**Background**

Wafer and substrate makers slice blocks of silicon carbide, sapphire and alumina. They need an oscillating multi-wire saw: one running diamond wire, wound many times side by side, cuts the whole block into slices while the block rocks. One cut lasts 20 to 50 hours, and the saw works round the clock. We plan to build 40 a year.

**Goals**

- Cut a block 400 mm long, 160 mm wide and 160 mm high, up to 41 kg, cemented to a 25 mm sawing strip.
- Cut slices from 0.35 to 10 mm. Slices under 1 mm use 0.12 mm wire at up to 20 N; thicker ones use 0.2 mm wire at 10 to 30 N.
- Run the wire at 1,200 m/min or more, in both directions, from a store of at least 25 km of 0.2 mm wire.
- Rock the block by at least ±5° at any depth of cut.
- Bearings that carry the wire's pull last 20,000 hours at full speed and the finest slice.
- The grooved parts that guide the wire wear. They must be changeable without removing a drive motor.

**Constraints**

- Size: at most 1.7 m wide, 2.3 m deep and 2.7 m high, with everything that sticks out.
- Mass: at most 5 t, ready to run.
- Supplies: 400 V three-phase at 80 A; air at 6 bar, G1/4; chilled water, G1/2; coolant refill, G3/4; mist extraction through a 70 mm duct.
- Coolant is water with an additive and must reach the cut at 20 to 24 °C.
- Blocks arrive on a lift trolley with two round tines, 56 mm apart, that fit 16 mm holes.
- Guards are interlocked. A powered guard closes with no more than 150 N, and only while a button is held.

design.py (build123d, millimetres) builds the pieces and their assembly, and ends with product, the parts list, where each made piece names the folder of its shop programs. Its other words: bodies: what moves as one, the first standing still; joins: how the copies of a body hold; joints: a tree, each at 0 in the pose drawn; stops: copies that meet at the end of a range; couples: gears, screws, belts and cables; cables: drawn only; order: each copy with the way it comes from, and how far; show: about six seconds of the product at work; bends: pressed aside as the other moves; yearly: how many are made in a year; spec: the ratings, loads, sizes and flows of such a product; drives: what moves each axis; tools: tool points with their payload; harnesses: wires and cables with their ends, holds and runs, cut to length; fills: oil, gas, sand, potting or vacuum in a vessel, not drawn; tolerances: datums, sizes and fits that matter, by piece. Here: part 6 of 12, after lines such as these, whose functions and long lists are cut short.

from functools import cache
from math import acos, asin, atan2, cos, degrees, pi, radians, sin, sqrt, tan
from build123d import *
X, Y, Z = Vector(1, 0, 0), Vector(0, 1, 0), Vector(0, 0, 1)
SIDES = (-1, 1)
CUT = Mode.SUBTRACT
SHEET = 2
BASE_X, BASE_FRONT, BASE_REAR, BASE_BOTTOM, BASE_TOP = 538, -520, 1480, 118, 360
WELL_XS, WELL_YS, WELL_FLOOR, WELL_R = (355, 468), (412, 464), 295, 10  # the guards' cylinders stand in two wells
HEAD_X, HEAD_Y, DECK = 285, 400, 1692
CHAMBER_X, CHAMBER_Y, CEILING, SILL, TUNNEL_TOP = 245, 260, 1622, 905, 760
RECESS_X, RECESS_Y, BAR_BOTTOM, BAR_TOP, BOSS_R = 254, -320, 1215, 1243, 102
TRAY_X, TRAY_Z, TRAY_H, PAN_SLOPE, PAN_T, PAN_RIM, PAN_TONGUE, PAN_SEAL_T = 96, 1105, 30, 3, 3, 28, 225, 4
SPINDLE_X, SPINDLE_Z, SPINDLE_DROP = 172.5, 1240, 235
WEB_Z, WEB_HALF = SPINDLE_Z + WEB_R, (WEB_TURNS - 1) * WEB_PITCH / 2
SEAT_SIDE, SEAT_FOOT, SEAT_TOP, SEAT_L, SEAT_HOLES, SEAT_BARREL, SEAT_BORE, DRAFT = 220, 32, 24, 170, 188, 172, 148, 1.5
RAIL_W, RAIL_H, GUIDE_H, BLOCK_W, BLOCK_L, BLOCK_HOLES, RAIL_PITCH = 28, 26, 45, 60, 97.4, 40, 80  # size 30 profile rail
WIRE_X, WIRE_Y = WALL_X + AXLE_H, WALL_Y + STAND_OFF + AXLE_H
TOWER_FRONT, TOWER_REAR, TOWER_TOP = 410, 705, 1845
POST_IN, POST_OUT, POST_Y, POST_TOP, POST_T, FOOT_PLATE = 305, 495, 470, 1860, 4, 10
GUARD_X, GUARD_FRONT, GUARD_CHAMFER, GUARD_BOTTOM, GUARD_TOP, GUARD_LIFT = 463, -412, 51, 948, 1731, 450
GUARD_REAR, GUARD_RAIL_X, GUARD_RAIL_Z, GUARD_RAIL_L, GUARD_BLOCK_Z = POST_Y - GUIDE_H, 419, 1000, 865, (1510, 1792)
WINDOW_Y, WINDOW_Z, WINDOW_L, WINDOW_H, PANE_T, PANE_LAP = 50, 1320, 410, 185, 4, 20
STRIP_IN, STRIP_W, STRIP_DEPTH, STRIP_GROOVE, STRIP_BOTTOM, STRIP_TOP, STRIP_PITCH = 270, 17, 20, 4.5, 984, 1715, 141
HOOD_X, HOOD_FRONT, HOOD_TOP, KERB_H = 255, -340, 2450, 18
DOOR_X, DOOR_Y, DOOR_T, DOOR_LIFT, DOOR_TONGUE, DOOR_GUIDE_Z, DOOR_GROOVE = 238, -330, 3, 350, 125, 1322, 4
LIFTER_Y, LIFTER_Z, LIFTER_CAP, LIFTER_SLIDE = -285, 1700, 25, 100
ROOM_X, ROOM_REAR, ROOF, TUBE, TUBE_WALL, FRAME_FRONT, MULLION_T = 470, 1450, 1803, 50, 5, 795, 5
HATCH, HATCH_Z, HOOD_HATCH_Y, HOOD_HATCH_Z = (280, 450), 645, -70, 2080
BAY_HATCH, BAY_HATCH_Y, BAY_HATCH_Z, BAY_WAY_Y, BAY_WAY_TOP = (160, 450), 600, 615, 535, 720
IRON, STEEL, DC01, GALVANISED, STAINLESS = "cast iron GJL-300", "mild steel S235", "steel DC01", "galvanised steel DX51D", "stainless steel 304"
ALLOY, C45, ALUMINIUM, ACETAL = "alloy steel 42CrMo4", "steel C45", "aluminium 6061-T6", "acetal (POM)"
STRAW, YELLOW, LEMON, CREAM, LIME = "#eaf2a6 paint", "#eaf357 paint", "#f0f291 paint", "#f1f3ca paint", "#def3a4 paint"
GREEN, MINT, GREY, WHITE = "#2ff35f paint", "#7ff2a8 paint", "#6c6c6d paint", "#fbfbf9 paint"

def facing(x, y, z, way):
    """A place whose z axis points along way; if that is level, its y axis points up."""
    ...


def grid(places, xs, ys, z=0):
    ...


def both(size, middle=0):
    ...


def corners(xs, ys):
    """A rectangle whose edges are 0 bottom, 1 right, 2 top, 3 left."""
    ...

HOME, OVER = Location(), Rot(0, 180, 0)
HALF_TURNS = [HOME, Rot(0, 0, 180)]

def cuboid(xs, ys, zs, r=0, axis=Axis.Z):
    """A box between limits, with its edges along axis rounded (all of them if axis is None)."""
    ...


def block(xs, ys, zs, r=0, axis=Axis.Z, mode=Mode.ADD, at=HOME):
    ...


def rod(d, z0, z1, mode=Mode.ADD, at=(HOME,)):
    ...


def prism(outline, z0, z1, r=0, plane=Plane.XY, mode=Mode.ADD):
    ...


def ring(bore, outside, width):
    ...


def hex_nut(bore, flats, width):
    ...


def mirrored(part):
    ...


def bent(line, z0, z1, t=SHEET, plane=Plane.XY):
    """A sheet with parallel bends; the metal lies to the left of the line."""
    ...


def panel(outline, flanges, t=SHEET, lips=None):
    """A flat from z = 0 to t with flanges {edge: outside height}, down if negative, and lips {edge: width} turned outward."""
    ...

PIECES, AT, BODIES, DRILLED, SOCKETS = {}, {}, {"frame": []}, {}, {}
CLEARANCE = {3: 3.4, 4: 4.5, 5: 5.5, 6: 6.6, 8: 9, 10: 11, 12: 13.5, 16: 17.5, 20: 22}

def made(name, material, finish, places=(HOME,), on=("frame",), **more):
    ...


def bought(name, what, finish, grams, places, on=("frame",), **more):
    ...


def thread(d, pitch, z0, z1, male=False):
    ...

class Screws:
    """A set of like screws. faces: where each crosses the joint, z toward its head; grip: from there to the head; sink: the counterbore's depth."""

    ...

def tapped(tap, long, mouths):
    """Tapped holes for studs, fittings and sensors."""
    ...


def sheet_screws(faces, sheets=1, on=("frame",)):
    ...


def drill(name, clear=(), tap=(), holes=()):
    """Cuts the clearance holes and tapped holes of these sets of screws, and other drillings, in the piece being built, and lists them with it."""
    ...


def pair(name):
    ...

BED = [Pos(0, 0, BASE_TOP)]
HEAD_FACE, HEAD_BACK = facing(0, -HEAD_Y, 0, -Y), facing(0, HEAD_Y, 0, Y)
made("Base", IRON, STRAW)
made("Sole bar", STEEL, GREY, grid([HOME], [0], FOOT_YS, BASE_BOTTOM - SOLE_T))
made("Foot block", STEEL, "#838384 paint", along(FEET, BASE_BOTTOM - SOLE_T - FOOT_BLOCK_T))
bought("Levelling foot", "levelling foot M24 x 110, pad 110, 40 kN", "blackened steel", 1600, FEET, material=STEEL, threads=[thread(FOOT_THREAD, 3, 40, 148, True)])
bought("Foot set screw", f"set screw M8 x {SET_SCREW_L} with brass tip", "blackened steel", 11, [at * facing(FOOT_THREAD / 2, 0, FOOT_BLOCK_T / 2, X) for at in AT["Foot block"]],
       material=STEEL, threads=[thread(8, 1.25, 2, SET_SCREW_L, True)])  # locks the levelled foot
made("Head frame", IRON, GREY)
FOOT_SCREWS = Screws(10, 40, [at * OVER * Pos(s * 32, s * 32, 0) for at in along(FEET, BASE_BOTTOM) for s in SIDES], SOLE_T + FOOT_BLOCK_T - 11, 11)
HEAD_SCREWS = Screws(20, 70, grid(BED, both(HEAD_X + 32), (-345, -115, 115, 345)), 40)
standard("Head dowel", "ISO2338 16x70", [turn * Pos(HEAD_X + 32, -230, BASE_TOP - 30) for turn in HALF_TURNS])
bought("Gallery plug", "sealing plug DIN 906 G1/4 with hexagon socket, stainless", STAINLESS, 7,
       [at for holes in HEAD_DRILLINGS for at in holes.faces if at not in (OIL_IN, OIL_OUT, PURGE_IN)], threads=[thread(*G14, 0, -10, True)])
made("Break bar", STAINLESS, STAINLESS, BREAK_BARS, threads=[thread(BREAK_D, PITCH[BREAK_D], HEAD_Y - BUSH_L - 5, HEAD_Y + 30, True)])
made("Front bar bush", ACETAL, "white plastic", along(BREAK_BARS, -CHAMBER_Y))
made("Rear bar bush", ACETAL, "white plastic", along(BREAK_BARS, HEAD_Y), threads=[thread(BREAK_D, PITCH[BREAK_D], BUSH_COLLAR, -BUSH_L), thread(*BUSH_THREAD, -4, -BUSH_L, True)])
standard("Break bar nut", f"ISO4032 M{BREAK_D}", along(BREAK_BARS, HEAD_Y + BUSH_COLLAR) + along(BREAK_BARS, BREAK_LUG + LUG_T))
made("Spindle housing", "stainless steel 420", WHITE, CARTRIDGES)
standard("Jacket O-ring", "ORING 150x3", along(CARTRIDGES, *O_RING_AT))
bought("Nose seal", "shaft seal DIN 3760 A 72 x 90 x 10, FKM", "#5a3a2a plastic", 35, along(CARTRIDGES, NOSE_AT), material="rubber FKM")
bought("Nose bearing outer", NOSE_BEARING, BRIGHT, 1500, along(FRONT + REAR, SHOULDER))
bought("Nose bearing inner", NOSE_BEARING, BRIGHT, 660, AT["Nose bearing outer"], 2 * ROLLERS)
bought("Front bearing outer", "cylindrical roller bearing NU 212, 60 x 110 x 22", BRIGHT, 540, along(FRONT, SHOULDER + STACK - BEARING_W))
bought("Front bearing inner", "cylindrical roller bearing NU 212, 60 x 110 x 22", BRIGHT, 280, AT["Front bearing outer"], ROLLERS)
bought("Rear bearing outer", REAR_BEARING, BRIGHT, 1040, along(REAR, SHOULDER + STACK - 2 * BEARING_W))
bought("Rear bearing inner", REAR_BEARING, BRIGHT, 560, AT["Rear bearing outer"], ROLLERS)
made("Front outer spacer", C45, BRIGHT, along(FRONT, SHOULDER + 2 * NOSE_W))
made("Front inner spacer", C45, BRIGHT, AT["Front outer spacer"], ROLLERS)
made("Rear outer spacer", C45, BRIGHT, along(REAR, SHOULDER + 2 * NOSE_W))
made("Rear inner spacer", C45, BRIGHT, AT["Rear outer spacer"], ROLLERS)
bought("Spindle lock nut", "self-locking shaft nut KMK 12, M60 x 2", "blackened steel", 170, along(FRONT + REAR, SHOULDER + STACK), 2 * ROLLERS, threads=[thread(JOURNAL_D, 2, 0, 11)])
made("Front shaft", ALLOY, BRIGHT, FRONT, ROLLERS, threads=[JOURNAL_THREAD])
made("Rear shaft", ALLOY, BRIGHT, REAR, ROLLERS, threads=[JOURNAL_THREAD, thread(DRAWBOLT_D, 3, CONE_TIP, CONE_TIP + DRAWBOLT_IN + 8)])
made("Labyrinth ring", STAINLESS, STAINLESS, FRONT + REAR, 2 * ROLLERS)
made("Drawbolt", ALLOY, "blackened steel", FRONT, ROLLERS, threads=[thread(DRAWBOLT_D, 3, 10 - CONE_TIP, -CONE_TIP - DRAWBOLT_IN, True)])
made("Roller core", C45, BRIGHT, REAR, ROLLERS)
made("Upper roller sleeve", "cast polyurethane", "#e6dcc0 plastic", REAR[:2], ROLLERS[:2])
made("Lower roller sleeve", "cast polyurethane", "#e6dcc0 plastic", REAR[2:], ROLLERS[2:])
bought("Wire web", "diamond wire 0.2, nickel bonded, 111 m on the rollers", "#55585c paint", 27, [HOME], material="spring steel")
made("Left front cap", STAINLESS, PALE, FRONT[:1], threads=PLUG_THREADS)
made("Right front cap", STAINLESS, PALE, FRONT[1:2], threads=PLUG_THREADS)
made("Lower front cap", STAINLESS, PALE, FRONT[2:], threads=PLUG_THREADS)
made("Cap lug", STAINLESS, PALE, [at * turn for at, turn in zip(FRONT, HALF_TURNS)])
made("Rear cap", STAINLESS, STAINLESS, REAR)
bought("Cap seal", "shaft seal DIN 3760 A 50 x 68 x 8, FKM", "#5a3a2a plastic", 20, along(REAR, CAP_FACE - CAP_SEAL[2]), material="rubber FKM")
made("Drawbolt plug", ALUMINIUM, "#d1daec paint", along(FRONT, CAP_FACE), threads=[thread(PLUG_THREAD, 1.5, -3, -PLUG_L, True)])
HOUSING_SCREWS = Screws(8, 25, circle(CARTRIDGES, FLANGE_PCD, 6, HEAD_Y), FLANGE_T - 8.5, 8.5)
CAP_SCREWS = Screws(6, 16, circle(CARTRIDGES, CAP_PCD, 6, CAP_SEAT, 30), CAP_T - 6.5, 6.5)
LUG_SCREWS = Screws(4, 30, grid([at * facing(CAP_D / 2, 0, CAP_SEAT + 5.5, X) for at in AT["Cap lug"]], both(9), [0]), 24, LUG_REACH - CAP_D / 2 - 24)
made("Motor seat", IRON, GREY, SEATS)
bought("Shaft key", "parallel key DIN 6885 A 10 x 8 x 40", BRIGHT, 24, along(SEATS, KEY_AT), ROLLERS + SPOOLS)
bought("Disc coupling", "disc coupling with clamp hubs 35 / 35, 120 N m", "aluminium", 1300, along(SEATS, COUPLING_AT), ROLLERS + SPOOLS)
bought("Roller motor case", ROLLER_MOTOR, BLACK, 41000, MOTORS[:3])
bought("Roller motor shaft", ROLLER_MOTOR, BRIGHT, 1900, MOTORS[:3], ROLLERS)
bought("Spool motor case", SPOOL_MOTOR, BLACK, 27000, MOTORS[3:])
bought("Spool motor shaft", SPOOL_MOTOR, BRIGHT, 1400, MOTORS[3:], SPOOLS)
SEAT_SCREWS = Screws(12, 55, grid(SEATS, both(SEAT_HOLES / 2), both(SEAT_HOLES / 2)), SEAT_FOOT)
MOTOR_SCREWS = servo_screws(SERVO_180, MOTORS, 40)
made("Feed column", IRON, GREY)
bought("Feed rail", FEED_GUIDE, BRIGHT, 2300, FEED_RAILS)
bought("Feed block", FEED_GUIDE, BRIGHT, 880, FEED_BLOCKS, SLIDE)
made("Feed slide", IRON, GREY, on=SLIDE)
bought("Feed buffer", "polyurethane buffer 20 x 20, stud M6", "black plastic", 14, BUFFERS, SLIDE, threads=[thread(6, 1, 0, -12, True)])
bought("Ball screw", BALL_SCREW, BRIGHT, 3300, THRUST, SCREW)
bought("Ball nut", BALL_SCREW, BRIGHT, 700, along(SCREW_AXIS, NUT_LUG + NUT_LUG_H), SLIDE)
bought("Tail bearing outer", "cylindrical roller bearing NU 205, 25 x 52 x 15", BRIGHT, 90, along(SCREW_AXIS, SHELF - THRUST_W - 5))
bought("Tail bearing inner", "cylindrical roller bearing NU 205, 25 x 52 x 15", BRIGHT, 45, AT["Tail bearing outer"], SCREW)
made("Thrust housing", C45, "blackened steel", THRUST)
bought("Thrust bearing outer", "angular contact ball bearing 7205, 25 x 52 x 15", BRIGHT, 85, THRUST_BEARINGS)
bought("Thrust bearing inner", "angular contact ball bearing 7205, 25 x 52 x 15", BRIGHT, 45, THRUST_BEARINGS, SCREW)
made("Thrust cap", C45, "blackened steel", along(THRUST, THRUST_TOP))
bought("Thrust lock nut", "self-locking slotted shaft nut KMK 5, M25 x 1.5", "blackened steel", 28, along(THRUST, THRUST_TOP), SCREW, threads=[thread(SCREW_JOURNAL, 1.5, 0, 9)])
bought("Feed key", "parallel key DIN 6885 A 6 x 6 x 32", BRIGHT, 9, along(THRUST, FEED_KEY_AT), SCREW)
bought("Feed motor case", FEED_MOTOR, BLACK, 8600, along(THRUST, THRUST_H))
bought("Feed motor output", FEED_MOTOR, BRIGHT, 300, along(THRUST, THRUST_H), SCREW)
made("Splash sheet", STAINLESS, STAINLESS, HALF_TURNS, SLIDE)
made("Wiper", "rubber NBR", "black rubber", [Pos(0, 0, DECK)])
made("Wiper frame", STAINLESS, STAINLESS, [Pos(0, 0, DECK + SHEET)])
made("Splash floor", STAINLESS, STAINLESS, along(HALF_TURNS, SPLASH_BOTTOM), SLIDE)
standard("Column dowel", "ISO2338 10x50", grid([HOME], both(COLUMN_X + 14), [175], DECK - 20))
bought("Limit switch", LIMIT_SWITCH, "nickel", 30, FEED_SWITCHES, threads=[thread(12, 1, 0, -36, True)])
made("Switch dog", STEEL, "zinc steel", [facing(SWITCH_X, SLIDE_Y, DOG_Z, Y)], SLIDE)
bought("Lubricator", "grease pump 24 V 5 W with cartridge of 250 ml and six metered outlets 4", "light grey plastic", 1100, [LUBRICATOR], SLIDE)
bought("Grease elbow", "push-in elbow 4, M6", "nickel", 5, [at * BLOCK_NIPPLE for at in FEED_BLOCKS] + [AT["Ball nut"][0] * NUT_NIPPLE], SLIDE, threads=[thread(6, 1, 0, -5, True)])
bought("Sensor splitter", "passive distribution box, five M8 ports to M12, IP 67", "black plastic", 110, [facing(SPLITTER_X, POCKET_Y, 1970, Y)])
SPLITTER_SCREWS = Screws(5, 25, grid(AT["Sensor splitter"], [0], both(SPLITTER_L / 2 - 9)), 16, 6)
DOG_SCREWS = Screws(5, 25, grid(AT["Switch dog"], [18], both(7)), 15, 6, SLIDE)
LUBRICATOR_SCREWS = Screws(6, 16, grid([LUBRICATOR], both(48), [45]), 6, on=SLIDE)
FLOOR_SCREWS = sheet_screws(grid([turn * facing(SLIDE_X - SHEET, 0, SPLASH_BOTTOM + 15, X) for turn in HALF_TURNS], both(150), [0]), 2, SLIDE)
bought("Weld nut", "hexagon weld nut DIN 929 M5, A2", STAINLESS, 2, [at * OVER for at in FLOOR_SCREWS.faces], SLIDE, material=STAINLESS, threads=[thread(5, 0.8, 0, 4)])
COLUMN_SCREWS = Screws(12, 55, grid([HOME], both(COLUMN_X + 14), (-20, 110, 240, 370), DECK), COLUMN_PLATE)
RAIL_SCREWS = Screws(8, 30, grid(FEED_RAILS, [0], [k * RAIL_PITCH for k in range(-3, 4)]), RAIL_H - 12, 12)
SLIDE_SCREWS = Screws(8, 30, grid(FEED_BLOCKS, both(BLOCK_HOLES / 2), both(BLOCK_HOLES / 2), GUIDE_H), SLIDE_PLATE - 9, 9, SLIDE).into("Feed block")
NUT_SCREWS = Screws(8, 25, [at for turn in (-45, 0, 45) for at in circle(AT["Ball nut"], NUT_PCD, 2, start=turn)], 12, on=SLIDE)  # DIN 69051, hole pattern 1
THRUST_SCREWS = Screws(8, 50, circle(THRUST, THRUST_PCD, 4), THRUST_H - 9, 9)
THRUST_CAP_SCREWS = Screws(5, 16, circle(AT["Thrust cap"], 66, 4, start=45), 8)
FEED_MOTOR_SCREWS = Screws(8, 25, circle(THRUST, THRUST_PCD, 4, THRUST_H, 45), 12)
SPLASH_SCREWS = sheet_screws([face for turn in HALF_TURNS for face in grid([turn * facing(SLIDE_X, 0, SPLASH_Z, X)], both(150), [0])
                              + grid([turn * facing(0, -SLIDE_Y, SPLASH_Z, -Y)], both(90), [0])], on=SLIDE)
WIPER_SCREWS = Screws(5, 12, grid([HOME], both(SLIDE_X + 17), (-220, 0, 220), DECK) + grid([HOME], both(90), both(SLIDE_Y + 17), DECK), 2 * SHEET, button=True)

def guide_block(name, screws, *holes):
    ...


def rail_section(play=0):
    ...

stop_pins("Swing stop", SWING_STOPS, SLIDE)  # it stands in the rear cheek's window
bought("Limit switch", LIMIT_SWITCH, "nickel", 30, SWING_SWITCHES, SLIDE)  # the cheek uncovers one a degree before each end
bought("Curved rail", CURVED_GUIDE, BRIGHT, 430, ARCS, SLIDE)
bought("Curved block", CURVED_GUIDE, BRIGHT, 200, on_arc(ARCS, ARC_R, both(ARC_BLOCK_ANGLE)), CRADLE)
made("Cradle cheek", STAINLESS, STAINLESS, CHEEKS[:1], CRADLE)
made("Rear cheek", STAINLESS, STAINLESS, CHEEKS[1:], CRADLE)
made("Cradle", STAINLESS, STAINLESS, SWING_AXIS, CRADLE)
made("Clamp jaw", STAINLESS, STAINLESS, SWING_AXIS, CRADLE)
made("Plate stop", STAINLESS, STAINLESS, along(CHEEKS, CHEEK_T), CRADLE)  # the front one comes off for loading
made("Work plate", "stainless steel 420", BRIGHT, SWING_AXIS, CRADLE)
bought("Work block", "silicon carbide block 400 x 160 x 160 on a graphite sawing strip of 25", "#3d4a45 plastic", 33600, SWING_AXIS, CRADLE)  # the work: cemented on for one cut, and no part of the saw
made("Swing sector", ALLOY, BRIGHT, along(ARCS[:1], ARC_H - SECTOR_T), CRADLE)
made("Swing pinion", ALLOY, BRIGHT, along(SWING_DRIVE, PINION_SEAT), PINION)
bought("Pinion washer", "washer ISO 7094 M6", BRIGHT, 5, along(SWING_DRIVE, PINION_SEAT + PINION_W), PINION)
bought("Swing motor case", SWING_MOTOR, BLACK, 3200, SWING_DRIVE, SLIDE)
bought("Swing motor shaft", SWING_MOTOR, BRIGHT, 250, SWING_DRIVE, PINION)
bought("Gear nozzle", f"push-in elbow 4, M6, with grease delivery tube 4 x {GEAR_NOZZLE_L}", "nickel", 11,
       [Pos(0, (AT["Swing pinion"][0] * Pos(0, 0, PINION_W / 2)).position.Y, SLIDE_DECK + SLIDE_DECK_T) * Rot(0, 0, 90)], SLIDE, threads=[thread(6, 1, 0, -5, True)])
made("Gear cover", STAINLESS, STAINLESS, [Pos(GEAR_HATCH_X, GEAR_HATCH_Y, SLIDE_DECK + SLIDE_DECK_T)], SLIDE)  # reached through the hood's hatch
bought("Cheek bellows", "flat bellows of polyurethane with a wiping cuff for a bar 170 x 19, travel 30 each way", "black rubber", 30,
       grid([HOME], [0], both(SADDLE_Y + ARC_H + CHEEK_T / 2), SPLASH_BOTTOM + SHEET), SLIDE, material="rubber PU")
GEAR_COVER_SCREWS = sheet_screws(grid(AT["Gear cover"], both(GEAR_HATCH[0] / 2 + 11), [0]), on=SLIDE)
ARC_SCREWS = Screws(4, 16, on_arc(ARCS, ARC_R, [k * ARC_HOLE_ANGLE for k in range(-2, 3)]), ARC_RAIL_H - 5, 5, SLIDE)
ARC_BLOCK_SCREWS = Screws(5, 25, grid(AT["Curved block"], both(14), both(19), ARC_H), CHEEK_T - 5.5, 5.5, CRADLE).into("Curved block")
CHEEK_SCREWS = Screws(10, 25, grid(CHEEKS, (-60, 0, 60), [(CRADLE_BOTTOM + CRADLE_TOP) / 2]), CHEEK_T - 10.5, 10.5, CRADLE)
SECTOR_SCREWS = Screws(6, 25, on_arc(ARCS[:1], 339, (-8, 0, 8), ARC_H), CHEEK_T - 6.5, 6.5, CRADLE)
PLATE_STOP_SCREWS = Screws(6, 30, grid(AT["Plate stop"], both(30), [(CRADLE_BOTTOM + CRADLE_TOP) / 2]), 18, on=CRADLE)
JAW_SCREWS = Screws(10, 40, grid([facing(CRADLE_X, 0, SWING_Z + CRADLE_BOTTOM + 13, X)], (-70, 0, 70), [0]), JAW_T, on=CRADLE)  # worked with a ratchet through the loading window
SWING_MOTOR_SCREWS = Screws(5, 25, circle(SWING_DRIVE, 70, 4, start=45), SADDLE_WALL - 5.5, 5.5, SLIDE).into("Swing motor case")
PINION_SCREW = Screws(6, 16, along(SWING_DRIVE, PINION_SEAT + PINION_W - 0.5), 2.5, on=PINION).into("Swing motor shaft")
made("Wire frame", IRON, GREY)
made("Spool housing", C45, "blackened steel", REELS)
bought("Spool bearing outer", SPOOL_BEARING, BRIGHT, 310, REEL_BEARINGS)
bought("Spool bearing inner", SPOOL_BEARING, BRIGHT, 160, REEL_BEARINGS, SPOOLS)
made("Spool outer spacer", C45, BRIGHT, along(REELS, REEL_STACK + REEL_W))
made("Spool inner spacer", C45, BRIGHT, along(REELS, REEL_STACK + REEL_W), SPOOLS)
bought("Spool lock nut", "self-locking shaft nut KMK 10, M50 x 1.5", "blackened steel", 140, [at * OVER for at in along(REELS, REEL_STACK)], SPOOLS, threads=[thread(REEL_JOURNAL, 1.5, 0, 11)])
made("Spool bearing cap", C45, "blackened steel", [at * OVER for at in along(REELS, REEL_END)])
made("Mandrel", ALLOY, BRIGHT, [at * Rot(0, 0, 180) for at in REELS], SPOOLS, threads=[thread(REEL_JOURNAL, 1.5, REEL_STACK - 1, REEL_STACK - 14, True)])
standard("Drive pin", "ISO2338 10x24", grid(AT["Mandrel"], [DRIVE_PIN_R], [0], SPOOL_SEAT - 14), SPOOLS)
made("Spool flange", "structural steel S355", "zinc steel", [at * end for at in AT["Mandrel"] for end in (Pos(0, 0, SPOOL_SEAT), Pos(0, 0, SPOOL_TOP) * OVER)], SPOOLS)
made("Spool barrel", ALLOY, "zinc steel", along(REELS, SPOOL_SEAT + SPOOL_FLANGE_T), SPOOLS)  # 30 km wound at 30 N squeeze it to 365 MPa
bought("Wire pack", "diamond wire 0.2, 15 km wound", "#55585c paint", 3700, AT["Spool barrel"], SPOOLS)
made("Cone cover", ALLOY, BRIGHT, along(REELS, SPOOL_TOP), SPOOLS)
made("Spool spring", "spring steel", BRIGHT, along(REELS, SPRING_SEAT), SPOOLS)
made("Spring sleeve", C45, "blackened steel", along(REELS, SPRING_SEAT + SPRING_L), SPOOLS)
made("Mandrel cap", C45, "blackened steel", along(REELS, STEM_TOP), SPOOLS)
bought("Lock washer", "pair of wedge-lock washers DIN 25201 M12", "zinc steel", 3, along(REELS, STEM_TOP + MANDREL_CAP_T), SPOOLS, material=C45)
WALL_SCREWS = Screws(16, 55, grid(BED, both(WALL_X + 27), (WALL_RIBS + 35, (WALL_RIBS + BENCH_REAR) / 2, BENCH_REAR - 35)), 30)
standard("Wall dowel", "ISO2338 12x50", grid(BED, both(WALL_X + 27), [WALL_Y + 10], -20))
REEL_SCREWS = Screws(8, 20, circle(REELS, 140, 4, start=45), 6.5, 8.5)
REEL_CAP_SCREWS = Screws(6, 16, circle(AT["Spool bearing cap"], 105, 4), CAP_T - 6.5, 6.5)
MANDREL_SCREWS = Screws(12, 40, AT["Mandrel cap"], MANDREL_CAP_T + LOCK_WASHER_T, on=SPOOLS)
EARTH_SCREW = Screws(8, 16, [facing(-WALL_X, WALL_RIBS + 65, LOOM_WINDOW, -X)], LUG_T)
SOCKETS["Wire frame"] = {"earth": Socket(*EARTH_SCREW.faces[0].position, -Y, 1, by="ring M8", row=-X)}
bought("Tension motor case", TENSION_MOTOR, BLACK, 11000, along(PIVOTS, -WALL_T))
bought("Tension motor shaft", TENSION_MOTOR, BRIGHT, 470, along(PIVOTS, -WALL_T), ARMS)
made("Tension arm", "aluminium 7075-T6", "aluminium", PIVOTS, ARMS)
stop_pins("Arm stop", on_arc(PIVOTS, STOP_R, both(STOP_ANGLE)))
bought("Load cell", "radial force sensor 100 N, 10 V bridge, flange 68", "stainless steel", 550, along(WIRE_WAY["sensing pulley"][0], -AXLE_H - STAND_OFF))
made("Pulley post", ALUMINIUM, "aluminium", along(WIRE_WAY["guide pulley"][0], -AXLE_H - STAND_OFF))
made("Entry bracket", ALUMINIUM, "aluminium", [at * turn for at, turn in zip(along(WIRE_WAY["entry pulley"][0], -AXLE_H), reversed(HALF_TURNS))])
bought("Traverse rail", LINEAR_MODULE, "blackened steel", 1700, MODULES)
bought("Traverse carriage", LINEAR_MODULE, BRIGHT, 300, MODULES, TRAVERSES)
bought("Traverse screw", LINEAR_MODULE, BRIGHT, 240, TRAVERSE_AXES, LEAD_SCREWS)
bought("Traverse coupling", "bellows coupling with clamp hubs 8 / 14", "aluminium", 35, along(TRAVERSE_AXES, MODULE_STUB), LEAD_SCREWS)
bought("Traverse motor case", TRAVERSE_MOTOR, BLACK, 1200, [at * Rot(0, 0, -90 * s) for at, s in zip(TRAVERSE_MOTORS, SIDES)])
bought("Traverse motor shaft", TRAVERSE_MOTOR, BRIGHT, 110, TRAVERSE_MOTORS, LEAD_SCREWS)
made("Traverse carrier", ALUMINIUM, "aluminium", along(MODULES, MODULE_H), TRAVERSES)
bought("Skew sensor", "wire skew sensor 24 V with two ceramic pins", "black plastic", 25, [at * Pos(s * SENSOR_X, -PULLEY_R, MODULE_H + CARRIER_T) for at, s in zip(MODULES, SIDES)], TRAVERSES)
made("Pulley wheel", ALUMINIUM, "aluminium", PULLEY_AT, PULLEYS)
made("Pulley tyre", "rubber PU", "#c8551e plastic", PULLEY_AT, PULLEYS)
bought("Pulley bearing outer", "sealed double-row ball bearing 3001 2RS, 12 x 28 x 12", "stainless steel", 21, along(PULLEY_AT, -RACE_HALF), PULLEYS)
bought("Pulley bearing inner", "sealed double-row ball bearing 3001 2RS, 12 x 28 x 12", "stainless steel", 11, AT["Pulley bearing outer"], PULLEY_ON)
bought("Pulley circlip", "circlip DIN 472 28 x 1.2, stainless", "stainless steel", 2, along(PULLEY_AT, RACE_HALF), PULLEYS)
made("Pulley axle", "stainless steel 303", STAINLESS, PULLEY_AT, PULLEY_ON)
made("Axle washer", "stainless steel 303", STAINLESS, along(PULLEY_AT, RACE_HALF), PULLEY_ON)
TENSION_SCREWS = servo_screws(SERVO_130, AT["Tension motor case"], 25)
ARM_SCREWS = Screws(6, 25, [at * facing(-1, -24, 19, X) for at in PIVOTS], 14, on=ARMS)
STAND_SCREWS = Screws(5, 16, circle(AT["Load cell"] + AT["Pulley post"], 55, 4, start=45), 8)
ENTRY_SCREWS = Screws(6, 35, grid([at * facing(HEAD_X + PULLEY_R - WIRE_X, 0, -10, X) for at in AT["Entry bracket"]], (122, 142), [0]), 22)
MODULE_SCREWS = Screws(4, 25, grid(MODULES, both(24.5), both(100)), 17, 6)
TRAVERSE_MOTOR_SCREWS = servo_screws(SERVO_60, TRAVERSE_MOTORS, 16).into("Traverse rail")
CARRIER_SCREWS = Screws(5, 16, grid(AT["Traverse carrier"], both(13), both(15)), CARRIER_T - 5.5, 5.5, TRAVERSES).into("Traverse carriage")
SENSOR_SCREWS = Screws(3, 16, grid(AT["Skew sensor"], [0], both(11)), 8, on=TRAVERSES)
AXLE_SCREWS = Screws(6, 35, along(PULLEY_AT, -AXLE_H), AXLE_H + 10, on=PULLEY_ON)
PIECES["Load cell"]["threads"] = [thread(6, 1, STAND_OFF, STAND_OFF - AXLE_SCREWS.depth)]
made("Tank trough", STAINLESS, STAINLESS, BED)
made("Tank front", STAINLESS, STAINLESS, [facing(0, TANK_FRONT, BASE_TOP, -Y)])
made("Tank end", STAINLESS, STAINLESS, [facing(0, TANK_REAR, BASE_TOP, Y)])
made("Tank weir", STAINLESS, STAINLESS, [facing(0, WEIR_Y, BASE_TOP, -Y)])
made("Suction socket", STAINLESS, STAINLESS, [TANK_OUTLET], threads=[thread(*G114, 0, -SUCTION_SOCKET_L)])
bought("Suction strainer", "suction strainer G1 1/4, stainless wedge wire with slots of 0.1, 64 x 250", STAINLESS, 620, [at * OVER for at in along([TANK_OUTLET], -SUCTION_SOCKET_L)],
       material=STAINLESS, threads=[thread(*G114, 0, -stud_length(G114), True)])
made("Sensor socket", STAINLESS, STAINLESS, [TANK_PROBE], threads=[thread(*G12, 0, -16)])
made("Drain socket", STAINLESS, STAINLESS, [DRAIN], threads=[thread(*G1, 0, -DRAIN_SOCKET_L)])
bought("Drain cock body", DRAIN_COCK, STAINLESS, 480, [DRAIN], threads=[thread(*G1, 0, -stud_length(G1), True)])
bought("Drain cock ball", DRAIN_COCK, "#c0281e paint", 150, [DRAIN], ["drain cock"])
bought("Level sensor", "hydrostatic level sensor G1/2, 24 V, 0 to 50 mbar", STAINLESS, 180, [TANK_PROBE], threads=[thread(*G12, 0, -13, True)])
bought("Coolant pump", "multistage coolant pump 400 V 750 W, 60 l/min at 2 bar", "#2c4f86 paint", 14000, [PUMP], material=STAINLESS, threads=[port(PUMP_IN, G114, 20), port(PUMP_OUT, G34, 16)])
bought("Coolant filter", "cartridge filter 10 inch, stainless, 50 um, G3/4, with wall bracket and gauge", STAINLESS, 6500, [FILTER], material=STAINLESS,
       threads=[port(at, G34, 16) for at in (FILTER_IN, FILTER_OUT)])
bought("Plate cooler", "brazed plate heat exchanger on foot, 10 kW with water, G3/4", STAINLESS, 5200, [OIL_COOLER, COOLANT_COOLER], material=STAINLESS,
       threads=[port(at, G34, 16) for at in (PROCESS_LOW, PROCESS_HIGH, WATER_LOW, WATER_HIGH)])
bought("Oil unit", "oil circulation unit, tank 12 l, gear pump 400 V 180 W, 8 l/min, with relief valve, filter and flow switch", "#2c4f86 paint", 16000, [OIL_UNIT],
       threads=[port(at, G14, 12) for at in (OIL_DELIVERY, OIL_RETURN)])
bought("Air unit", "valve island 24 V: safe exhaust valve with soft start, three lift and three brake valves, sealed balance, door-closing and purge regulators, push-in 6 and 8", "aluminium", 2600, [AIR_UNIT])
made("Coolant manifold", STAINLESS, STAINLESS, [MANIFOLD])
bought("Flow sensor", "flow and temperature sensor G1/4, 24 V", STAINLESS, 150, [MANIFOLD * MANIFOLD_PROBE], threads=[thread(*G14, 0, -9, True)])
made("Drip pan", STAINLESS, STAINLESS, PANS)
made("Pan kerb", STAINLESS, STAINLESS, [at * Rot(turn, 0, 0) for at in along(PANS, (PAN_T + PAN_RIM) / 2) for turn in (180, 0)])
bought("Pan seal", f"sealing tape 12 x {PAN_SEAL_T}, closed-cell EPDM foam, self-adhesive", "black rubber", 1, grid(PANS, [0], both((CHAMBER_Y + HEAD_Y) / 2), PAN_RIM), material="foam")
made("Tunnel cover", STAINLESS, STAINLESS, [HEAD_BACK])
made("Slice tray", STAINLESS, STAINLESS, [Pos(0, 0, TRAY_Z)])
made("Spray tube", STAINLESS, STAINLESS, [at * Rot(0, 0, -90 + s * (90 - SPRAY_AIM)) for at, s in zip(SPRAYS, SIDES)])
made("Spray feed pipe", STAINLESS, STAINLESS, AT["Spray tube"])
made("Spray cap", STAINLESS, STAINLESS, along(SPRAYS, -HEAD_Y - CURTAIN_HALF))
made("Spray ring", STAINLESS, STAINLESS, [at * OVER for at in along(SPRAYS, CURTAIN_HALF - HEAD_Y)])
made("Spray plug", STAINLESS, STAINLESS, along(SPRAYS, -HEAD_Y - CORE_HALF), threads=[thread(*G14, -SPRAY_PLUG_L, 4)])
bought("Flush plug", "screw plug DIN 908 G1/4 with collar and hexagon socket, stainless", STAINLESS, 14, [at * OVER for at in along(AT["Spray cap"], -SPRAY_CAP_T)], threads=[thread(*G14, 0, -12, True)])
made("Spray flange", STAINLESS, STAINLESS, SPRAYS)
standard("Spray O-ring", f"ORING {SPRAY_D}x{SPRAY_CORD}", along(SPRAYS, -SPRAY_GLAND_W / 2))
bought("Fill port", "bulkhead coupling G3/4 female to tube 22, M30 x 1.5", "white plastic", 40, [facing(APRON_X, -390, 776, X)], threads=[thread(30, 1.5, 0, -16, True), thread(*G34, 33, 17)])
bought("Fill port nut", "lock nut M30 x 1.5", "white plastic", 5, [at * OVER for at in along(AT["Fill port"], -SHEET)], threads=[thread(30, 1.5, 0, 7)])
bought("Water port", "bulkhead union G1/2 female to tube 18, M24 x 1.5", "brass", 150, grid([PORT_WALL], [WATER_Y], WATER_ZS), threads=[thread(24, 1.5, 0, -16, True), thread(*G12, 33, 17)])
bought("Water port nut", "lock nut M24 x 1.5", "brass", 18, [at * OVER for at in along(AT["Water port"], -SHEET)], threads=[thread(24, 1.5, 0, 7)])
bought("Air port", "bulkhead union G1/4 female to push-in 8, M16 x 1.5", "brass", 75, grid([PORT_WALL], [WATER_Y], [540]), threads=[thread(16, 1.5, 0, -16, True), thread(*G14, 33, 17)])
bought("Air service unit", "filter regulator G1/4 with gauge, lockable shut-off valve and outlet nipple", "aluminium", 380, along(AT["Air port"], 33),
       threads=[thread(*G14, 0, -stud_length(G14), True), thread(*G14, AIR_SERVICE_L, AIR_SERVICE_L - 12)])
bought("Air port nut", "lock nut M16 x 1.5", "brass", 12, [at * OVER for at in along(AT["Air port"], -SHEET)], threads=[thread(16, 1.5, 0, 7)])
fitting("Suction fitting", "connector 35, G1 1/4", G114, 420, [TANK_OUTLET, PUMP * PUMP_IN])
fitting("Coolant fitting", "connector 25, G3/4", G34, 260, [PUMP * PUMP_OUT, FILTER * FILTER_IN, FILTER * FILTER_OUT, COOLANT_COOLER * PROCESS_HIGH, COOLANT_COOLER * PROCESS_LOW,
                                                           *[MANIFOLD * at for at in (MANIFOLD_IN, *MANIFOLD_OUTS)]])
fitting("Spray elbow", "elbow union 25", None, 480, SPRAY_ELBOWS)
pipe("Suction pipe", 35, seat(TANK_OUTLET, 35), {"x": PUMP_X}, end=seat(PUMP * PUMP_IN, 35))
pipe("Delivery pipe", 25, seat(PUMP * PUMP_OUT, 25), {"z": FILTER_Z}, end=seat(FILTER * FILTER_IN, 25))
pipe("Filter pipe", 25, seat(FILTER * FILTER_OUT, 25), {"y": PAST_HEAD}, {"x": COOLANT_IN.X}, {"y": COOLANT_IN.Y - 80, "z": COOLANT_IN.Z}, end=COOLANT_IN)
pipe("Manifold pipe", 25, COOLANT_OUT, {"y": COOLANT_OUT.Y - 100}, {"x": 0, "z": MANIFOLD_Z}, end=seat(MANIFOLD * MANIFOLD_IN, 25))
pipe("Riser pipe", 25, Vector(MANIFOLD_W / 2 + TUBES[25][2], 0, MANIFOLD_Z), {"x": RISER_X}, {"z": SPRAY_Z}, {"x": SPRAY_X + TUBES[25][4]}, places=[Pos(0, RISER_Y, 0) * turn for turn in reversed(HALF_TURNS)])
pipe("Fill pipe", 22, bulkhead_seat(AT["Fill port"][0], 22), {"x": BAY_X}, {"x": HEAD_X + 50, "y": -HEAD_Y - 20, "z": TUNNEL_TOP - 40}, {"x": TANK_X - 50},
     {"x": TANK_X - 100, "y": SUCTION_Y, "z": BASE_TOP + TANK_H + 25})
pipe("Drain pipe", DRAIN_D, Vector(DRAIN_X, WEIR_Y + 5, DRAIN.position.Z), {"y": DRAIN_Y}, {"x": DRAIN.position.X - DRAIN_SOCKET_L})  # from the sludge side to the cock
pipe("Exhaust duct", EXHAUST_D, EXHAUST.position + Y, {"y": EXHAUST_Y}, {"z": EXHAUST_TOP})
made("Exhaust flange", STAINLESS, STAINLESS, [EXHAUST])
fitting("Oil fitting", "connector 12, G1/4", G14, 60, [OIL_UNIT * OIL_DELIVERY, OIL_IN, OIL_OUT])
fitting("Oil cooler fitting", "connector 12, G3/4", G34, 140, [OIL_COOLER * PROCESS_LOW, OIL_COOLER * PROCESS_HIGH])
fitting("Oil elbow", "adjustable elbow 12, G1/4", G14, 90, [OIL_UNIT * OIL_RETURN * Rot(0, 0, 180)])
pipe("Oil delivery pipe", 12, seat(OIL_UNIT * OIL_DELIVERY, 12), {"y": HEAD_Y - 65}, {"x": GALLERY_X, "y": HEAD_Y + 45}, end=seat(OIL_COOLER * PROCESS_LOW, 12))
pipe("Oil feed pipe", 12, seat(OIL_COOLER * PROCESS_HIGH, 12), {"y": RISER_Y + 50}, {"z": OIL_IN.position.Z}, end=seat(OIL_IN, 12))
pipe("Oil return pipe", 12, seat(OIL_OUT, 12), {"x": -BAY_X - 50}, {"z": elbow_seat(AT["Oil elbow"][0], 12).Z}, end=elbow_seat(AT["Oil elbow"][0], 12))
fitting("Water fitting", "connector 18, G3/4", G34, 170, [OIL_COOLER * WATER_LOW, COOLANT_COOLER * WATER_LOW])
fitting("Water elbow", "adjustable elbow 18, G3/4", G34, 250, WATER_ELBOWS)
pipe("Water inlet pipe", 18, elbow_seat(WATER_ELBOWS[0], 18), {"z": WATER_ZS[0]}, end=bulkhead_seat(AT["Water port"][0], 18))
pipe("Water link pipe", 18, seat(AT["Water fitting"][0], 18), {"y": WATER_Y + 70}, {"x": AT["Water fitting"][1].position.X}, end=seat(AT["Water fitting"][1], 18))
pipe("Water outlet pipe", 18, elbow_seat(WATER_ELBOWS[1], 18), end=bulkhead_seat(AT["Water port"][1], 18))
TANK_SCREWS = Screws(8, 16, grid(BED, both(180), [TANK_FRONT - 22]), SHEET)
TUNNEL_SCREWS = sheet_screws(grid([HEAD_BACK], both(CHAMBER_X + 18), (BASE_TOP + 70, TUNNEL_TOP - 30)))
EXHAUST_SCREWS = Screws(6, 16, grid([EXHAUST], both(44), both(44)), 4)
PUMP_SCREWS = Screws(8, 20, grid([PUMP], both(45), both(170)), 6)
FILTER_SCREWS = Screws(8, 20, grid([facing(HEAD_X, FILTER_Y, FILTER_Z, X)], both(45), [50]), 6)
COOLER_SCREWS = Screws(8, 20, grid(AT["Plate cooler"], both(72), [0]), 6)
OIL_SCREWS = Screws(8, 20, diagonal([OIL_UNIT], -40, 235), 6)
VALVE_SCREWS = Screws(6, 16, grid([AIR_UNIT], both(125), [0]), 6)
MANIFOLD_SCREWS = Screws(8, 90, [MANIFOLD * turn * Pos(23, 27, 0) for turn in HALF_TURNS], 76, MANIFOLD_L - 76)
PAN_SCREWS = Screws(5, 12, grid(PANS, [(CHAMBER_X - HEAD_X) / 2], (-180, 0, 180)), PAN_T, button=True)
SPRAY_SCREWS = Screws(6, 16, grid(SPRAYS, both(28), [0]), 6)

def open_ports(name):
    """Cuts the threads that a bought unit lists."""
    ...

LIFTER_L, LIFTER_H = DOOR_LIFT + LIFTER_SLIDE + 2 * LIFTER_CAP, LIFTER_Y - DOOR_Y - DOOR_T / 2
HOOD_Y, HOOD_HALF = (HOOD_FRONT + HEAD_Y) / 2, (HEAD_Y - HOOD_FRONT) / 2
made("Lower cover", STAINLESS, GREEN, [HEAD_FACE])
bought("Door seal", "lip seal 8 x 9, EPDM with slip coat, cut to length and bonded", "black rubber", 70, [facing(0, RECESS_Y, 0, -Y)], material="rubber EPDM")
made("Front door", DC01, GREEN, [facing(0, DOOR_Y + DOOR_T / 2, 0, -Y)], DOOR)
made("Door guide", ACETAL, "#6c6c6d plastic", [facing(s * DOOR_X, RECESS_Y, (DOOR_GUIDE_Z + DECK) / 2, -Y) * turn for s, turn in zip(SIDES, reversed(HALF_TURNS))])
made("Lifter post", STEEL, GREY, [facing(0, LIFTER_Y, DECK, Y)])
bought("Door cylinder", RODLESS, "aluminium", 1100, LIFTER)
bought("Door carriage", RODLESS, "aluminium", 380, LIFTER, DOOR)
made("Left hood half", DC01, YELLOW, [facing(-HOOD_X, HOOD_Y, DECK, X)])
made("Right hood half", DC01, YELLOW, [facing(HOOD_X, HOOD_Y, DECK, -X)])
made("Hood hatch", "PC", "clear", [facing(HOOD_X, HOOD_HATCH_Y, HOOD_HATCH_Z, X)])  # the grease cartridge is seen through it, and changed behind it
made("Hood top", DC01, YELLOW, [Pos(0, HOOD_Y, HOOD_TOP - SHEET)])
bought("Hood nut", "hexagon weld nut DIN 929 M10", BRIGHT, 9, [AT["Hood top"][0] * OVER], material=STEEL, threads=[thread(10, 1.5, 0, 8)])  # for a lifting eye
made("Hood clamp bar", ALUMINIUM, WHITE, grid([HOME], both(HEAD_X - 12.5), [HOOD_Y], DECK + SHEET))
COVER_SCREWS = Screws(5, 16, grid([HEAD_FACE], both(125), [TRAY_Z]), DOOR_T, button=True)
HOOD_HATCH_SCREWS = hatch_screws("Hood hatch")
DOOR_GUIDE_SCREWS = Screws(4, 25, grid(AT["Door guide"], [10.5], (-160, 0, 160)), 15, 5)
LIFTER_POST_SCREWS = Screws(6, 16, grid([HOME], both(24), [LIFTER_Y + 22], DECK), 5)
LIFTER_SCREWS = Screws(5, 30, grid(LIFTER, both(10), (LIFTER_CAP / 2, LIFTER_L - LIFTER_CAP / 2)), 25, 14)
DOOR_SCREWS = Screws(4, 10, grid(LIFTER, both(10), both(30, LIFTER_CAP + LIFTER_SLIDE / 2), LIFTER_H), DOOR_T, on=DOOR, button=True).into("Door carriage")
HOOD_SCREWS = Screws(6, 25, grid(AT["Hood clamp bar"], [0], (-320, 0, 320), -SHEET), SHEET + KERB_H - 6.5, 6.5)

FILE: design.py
@cache
def make_door_guide():
    half = (DECK - DOOR_GUIDE_Z) / 2
    with BuildPart() as p:
        block((0, RECESS_X - DOOR_X), both(half), (0, 20))
        block((0, DOOR_GROOVE), both(half), both(DOOR_T / 2 + 0.3, RECESS_Y - DOOR_Y), mode=CUT)
        drill("Door guide", [DOOR_GUIDE_SCREWS])
    return p.part


@cache
def make_lifter_post():
    with BuildPart() as p:
        panel(corners(both(60), (0, LIFTER_L + 15)), {0: 34, 1: 34, 3: 34}, LIFTER_POST_SCREWS.grip)
        drill("Lifter post", [LIFTER_POST_SCREWS], [LIFTER_SCREWS, INTERLOCK_SCREWS], [INTERLOCK_HOLES])
    return p.part


@cache
def make_door_cylinder():
    with BuildPart() as p:
        block(both(15), (0, LIFTER_L), (0, 30), 3, Axis.Y)
        for y in (0, LIFTER_L - LIFTER_CAP):
            block(both(18), (y, y + LIFTER_CAP), (0, LIFTER_SCREWS.grip + LIFTER_SCREWS.sink))
        for s in SIDES:
            block((s * 12, s * 15), (LIFTER_CAP, LIFTER_L - LIFTER_CAP), (19.9, 24.1), mode=CUT)
        rod(11, -8, 0, at=DOOR_MOUTHS)
        drill("Door cylinder", [LIFTER_SCREWS])
    return p.part


@cache
def make_door_carriage():
    ys = (LIFTER_CAP, LIFTER_CAP + LIFTER_SLIDE)
    with BuildPart() as p:
        block(both(20), ys, (20, LIFTER_H))
        block(both(24), both(20, sum(ys) / 2), (22, LIFTER_H - 2), 3)  # brake
        block(both(15.1), ys, (24, 30.1), mode=CUT)
        block(both(12.1), ys, (20, 24), mode=CUT)
        drill("Door carriage", tap=[DOOR_SCREWS])
    return p.part


def hood_half():
    panel(corners(both(HOOD_HALF), (0, HOOD_TOP - SHEET - DECK)), {0: HOOD_X - HEAD_X - SHEET, 3: 2 * HOOD_X - SHEET})


def hatch_opening(sheet, cover, opening=HATCH):
    block(*(both(size / 2) for size in opening), (-SHEET, 0), 25, mode=CUT, at=AT[sheet][0].inverse() * AT[cover][0])


def hatch(name, screws, opening=HATCH):
    with BuildPart() as p:
        add(pane(*opening))
        rod(6.5, 0, PANE_T, CUT, [AT[name][0].inverse() * at for at in screws.faces])
    return p.part


@cache
def make_left_hood_half():
    with BuildPart() as p:
        hood_half()
        drill("Left hood half", [HOOD_SCREWS])
    return p.part


@cache
def make_right_hood_half():
    with BuildPart() as p:
        hood_half()
        hatch_opening("Right hood half", "Hood hatch")
        drill("Right hood half", [HOOD_SCREWS], holes=[HOOD_HATCH_SCREWS.seats])
    return p.part


@cache
def make_hood_hatch():
    return hatch("Hood hatch", HOOD_HATCH_SCREWS)


@cache
def make_hood_top():
    with BuildPart() as p:
        block(both(HOOD_X), both(HOOD_HALF), (0, SHEET), SHEET)
        Hole(CLEARANCE[10] / 2)
    return p.part


@cache
def make_hood_nut():
    return hex_nut(10, 17, 8)


@cache
def make_hood_clamp_bar():
    with BuildPart() as p:
        block(both(12.5), both(HOOD_HALF), (0, KERB_H))
        drill("Hood clamp bar", [HOOD_SCREWS])
    return p.part


# ---------------------------------------------------------------- Lifting side guards and their posts

GUARDS = pair("guard")
GUARD_RAILS = [facing(s * GUARD_RAIL_X, GUARD_REAR, GUARD_RAIL_Z, Y) for s in SIDES]
POSTS = [facing(s * (POST_IN + POST_OUT) / 2, POST_Y, BASE_TOP + FOOT_PLATE, Y) for s in SIDES]
CYLINDER_L, ROD_LOCK_L, ROD_THREAD_L = 10 + 94 + GUARD_LIFT, 48, 22  # ISO 15552, bore 32: flange and body; the rod's shoulder stands 26 beyond the lock
PISTON, ROD_END = (45, 65), CYLINDER_L + ROD_LOCK_L + 26
POST_HALF, SHOE_H = (POST_OUT - POST_IN) / 2, GUARD_RAIL_Z - WELL_FLOOR - ROD_END
WIRE_TUBE_D, WIRE_TUBE_L, WIRE_TUBE_Y = 20, 588, HEAD_Y + SHEET + 0.5  # it shuts the running wire in from the back sheet to the wire room
WIRE_TUBE_X = WIRE_X - 3  # clear of the guard's rail
GUARD_GUIDE, GUARD_CYLINDER = "linear guide size 30, black chromed rail 865 tapped from below, two blocks", "air cylinder ISO 15552 32 x 450 with rod lock and rear flange"

made("Left post", STEEL, CREAM, POSTS[:1])
made("Right post", STEEL, CREAM, POSTS[1:])
made("Wire tube", STEEL, CREAM, [facing(s * WIRE_TUBE_X, WIRE_TUBE_Y, WEB_Z, Y) for s in SIDES])  # the wire is pushed through it on a needle, across the motor bay
made("Post foot", STEEL, CREAM, grid(BED, both((POST_IN + POST_OUT) / 2 - 12), [(POST_Y + TOWER_REAR) / 2 - 5]))
made("Post cap", DC01, WHITE, [facing(s * (POST_IN + POST_OUT) / 2, POST_Y, POST_TOP + SHEET, -Z) for s in SIDES])
bought("Guard block", GUARD_GUIDE, "#c6cadd paint", 880, grid(GUARD_RAILS, [0], [z - GUARD_RAIL_Z for z in GUARD_BLOCK_Z]))
bought("Guard rail", GUARD_GUIDE, GREY, 3900, GUARD_RAILS, GUARDS)
made("Rod shoe", STAINLESS, STAINLESS, GUARD_RAILS, GUARDS)
bought("Guard cylinder", GUARD_CYLINDER, "aluminium", 1900, [Pos(s * GUARD_RAIL_X, GUARD_REAR + RAIL_H / 2, WELL_FLOOR) * turn for s, turn in zip(SIDES, HALF_TURNS)])
bought("Guard cylinder rod", GUARD_CYLINDER, "chrome", 560, AT["Guard cylinder"], GUARDS, threads=[thread(10, 1.25, ROD_END, ROD_END + ROD_THREAD_L, True)])
made("Left guard", DC01, MINT, [Pos(0, 0, GUARD_BOTTOM)], GUARDS[:1])
made("Right guard", DC01, MINT, AT["Left guard"], GUARDS[1:])
made("Left guard roof", DC01, MINT, [Pos(0, 0, GUARD_TOP - SHEET)], GUARDS[:1])
made("Right guard roof", DC01, MINT, AT["Left guard roof"], GUARDS[1:])
made("Guard window", "PC", "clear", [facing(s * (GUARD_X - SHEET), WINDOW_Y, WINDOW_Z, -s * X) for s in SIDES], GUARDS)
bought("Guard edge", "edge protector with hollow bead, EPDM, for sheet 2", "black rubber", 110, grid([HOME], both(GUARD_X - SHEET / 2), [0], GUARD_BOTTOM), GUARDS, material="rubber EPDM")
made("Left guide strip", ACETAL, "white plastic", [HEAD_FACE * Pos(-STRIP_IN, STRIP_BOTTOM, 0)])
made("Right guide strip", ACETAL, "white plastic", [HEAD_FACE * Pos(STRIP_IN, STRIP_BOTTOM, 0)])
made("Back sheet", STAINLESS, STAINLESS, [HEAD_BACK, HEAD_BACK * Pos(0, 0, SHEET) * OVER])
POST_SCREWS = Screws(10, 25, grid(AT["Post foot"], both(50), (-45, 85)), FOOT_PLATE)
POST_CAP_SCREWS = Screws(4, 8, grid([at * Pos(0, 0, SHEET) * OVER for at in AT["Post cap"]], both(55), [-30]), SHEET, button=True)
GUARD_BLOCK_SCREWS = Screws(8, 12, grid(AT["Guard block"], both(BLOCK_HOLES / 2), both(BLOCK_HOLES / 2), GUIDE_H), POST_T).into("Guard block")
GUARD_RAIL_SCREWS = Screws(8, 12, grid([at * OVER for at in GUARD_RAILS], [0], [40 + RAIL_PITCH * k for k in (0, 3, 5, 8)]), SHEET, on=GUARDS).into("Guard rail")
SHOE_SCREWS = Screws(6, 12, grid([at * OVER for at in GUARD_RAILS], [0], (-21, -8)), SHEET, on=GUARDS)
CYLINDER_SCREWS = Screws(6, 20, grid(AT["Guard cylinder"], both(32), both(16)), 10)
STRIP_SCREWS = Screws(4, 25, grid([HEAD_FACE], both(STRIP_IN + 6.5), [1080 + k * STRIP_PITCH for k in range(5)]), STRIP_DEPTH - 4.5, 4.5)
BACK_SCREWS = sheet_screws(grid([HEAD_BACK], both(HEAD_X - 15), (1000, 1590)))


def post(name, side):
    inner, outer = (1, 3) if side > 0 else (3, 1)
    with BuildPart() as p:
        panel(corners(both(POST_HALF), (0, POST_TOP - BASE_TOP - FOOT_PLATE)), {inner: TOWER_REAR - POST_Y - 10, outer: 50, 2: 50}, POST_T)
        drill(name, [GUARD_BLOCK_SCREWS], [POST_CAP_SCREWS, INTERLOCK_SCREWS], [TIE_HOLES[name], INTERLOCK_HOLES])
        rod(WIRE_TUBE_D + 0.2, 0, POST_T, CUT, [AT[name][0].inverse() * facing(side * WIRE_TUBE_X, POST_Y, WEB_Z, Y)])  # for the wire
        if side > 0:  # the way from the hatch into the motor bay
            add(AT[name][0].inverse() * cuboid(both(2 * POST_T, POST_IN), (BAY_WAY_Y, ROOM_REAR), (0, BAY_WAY_TOP), 25, Axis.X), mode=CUT)
    return p.part


@cache
def make_left_post():
    return post("Left post", -1)


@cache
def make_right_post():
    return post("Right post", 1)


@cache
def make_wire_tube():
    return ring(WIRE_TUBE_D - 2 * SHEET, WIRE_TUBE_D, WIRE_TUBE_L)


@cache
def make_post_foot():
    with BuildPart() as p:
        block(both(92), both((TOWER_REAR - POST_Y) / 2), (0, FOOT_PLATE), 5)
        drill("Post foot", [POST_SCREWS])
    return p.part


@cache
def make_post_cap():
    over = SHEET + 0.5
    with BuildPart() as p:
        panel(corners(both(POST_HALF + over), (POST_Y - TOWER_REAR - over, over)), {0: POST_TOP + SHEET - ROOF - 1, 1: 18, 2: 18, 3: 18})
        drill("Post cap", [POST_CAP_SCREWS])
    return p.part


@cache
def make_guard_block():
    return guide_block("Guard block", GUARD_BLOCK_SCREWS)


@cache
def make_guard_rail():
    with BuildPart() as p:
        prism(rail_section(), -GUARD_RAIL_L, 0, plane=Plane.XZ)
        drill("Guard rail", tap=[GUARD_RAIL_SCREWS])
    return p.part


@cache
def make_rod_shoe():
    with BuildPart() as p:
        block(both(10), (-SHOE_H, 0), (0, 25))  # it passes through the blocks
        drill("Rod shoe", tap=[SHOE_SCREWS], holes=[tapped((10, 1.25), ROD_THREAD_L + 3, [at * facing(0, -SHOE_H, RAIL_H / 2, -Y) for at in GUARD_RAILS])])
    return p.part


@cache
def make_guard_cylinder():
    top = PISTON[1] + GUARD_LIFT
    vent = [facing(22.5, 0, top + 12, X)]
    with BuildPart() as p:
        block(both(40), both(22.5), (0, CYLINDER_SCREWS.grip), 3)
        block(both(22.5), both(22.5), (0, CYLINDER_L), 6)
        block(both(22.5), both(22.5), (CYLINDER_L, CYLINDER_L + ROD_LOCK_L), 2)
        rod(30, top, ROD_END - 8)
        rod(12, 0, 6, at=vent)  # silencer: the rod side only breathes
        rod(32, PISTON[0], top, CUT)
        rod(12.1, top, ROD_END, CUT)
        open_ports("Guard cylinder")
        rod(5, -14, 6, CUT, CYLINDER_PORTS + vent)
        rod(4, PISTON[0] - 12, top + 12, CUT, [Pos(11, 0, 0)])
        drill("Guard cylinder", [CYLINDER_SCREWS])
    return p.part


@cache
def make_guard_cylinder_rod():
    with BuildPart() as p:
        rod(31.9, *PISTON)
        rod(12, PISTON[1], ROD_END)
        rod(10, ROD_END, ROD_END + ROD_THREAD_L)
    return p.part


def guard_line(start, end):
    return [(start, GUARD_FRONT), (GUARD_X - GUARD_CHAMFER, GUARD_FRONT), (GUARD_X, GUARD_FRONT + GUARD_CHAMFER), (GUARD_X, GUARD_REAR), (end, GUARD_REAR)]


@cache
def make_right_guard():
    with BuildPart() as p:
        bent(guard_line(STRIP_IN + STRIP_W - 4, GUARD_RAIL_X - RAIL_W / 2), 0, GUARD_TOP - SHEET - GUARD_BOTTOM)
        block(both(5, GUARD_X), both(WINDOW_L / 2, WINDOW_Y), both(WINDOW_H / 2, WINDOW_Z - GUARD_BOTTOM), 5, Axis.X, CUT)
        drill("Right guard", [GUARD_RAIL_SCREWS, SHOE_SCREWS])
    return p.part


@cache
def make_left_guard():
    return mirrored(make_right_guard())


@cache
def make_right_guard_roof():
    with BuildPart() as p:
        panel(guard_line(HEAD_X + 3, HEAD_X + 3), {4: -20})
        block((0, HEAD_X + 3 + 2.5 * SHEET), (GUARD_FRONT, GUARD_FRONT + 2 * SHEET), (-20, SHEET), mode=CUT)
    return p.part


@cache
def make_left_guard_roof():
    return mirrored(make_right_guard_roof())


def pane(wide, high):
    with BuildPart() as p:
        block(both(wide / 2 + PANE_LAP), both(high / 2 + PANE_LAP), (0, PANE_T), 10)
    return p.part


@cache
def make_guard_window():
    return pane(WINDOW_L, WINDOW_H)


@cache
def make_guard_edge():
    ys = (GUARD_FRONT + GUARD_CHAMFER + 6, HEAD_Y + 10)
    with BuildPart() as p:
        block(both(4), ys, (-14, 12), 3, Axis.Y)
        block(both(SHEET / 2), ys, (0, 12), mode=CUT)
        block(both(2.5), ys, (-12.5, -2), 2, Axis.Y, CUT)
    return p.part


def guide_strip(name, side):
    ys = (0, STRIP_TOP - STRIP_BOTTOM)
    with BuildPart() as p:
        block((0, side * STRIP_W), ys, (0, STRIP_DEPTH))
        block((side * (STRIP_W - STRIP_GROOVE), side * STRIP_W), ys, both(SHEET / 2 + 0.3, -GUARD_FRONT - HEAD_Y - SHEET / 2), mode=CUT)  # takes the guard's edge
        drill(name, [STRIP_SCREWS])
    return p.part


@cache
def make_left_guide_strip():
    return guide_strip("Left guide strip", -1)


@cache
def make_right_guide_strip():
    return guide_strip("Right guide strip", 1)


@cache
def make_back_sheet():
    inner, outer = HEAD_X - 28, GUARD_X - 8
    with BuildPart() as p:
        prism([(inner, SILL + PAN_RIM + 3), (HEAD_X + 12, SILL + PAN_RIM + 3), (HEAD_X + 12, SILL + 18), (outer, SILL + 18), (outer, GUARD_TOP - 6), (POST_IN, GUARD_TOP - 6), (POST_IN, DECK - 36), (inner, DECK - 36)], 0, SHEET, 2)
        block((0, HEAD_X - 1), both(SEAT_SIDE / 2 + 3, SPINDLE_Z), (0, SHEET), 2, mode=CUT)
        rod(8, 0, SHEET, CUT, [Pos(WIRE_X, WEB_Z, 0)])
        drill("Back sheet", [BACK_SCREWS])
    return p.part

# ---------------------------------------------------------------- Air fittings, and mounts for hoses and cables

# Push-in mouths on the air unit: lift and brake for left guard, right guard and door, the purge regulator's, the inlet, and the one that closes the door
VALVE_MOUTHS = grid([HOME], (-96, -72, -48), both(12), 98)
PURGE_MOUTH, AIR_MOUTH, CLOSING_MOUTH = Pos(-6, 0, 158), Pos(88, 0, 158), Pos(-48, 36, 98)
DOOR_MOUTHS = [facing(-26, LIFTER_CAP / 2, z, -X) for z in (6.5, 19.5, 32.5)]  # lift, brake, close
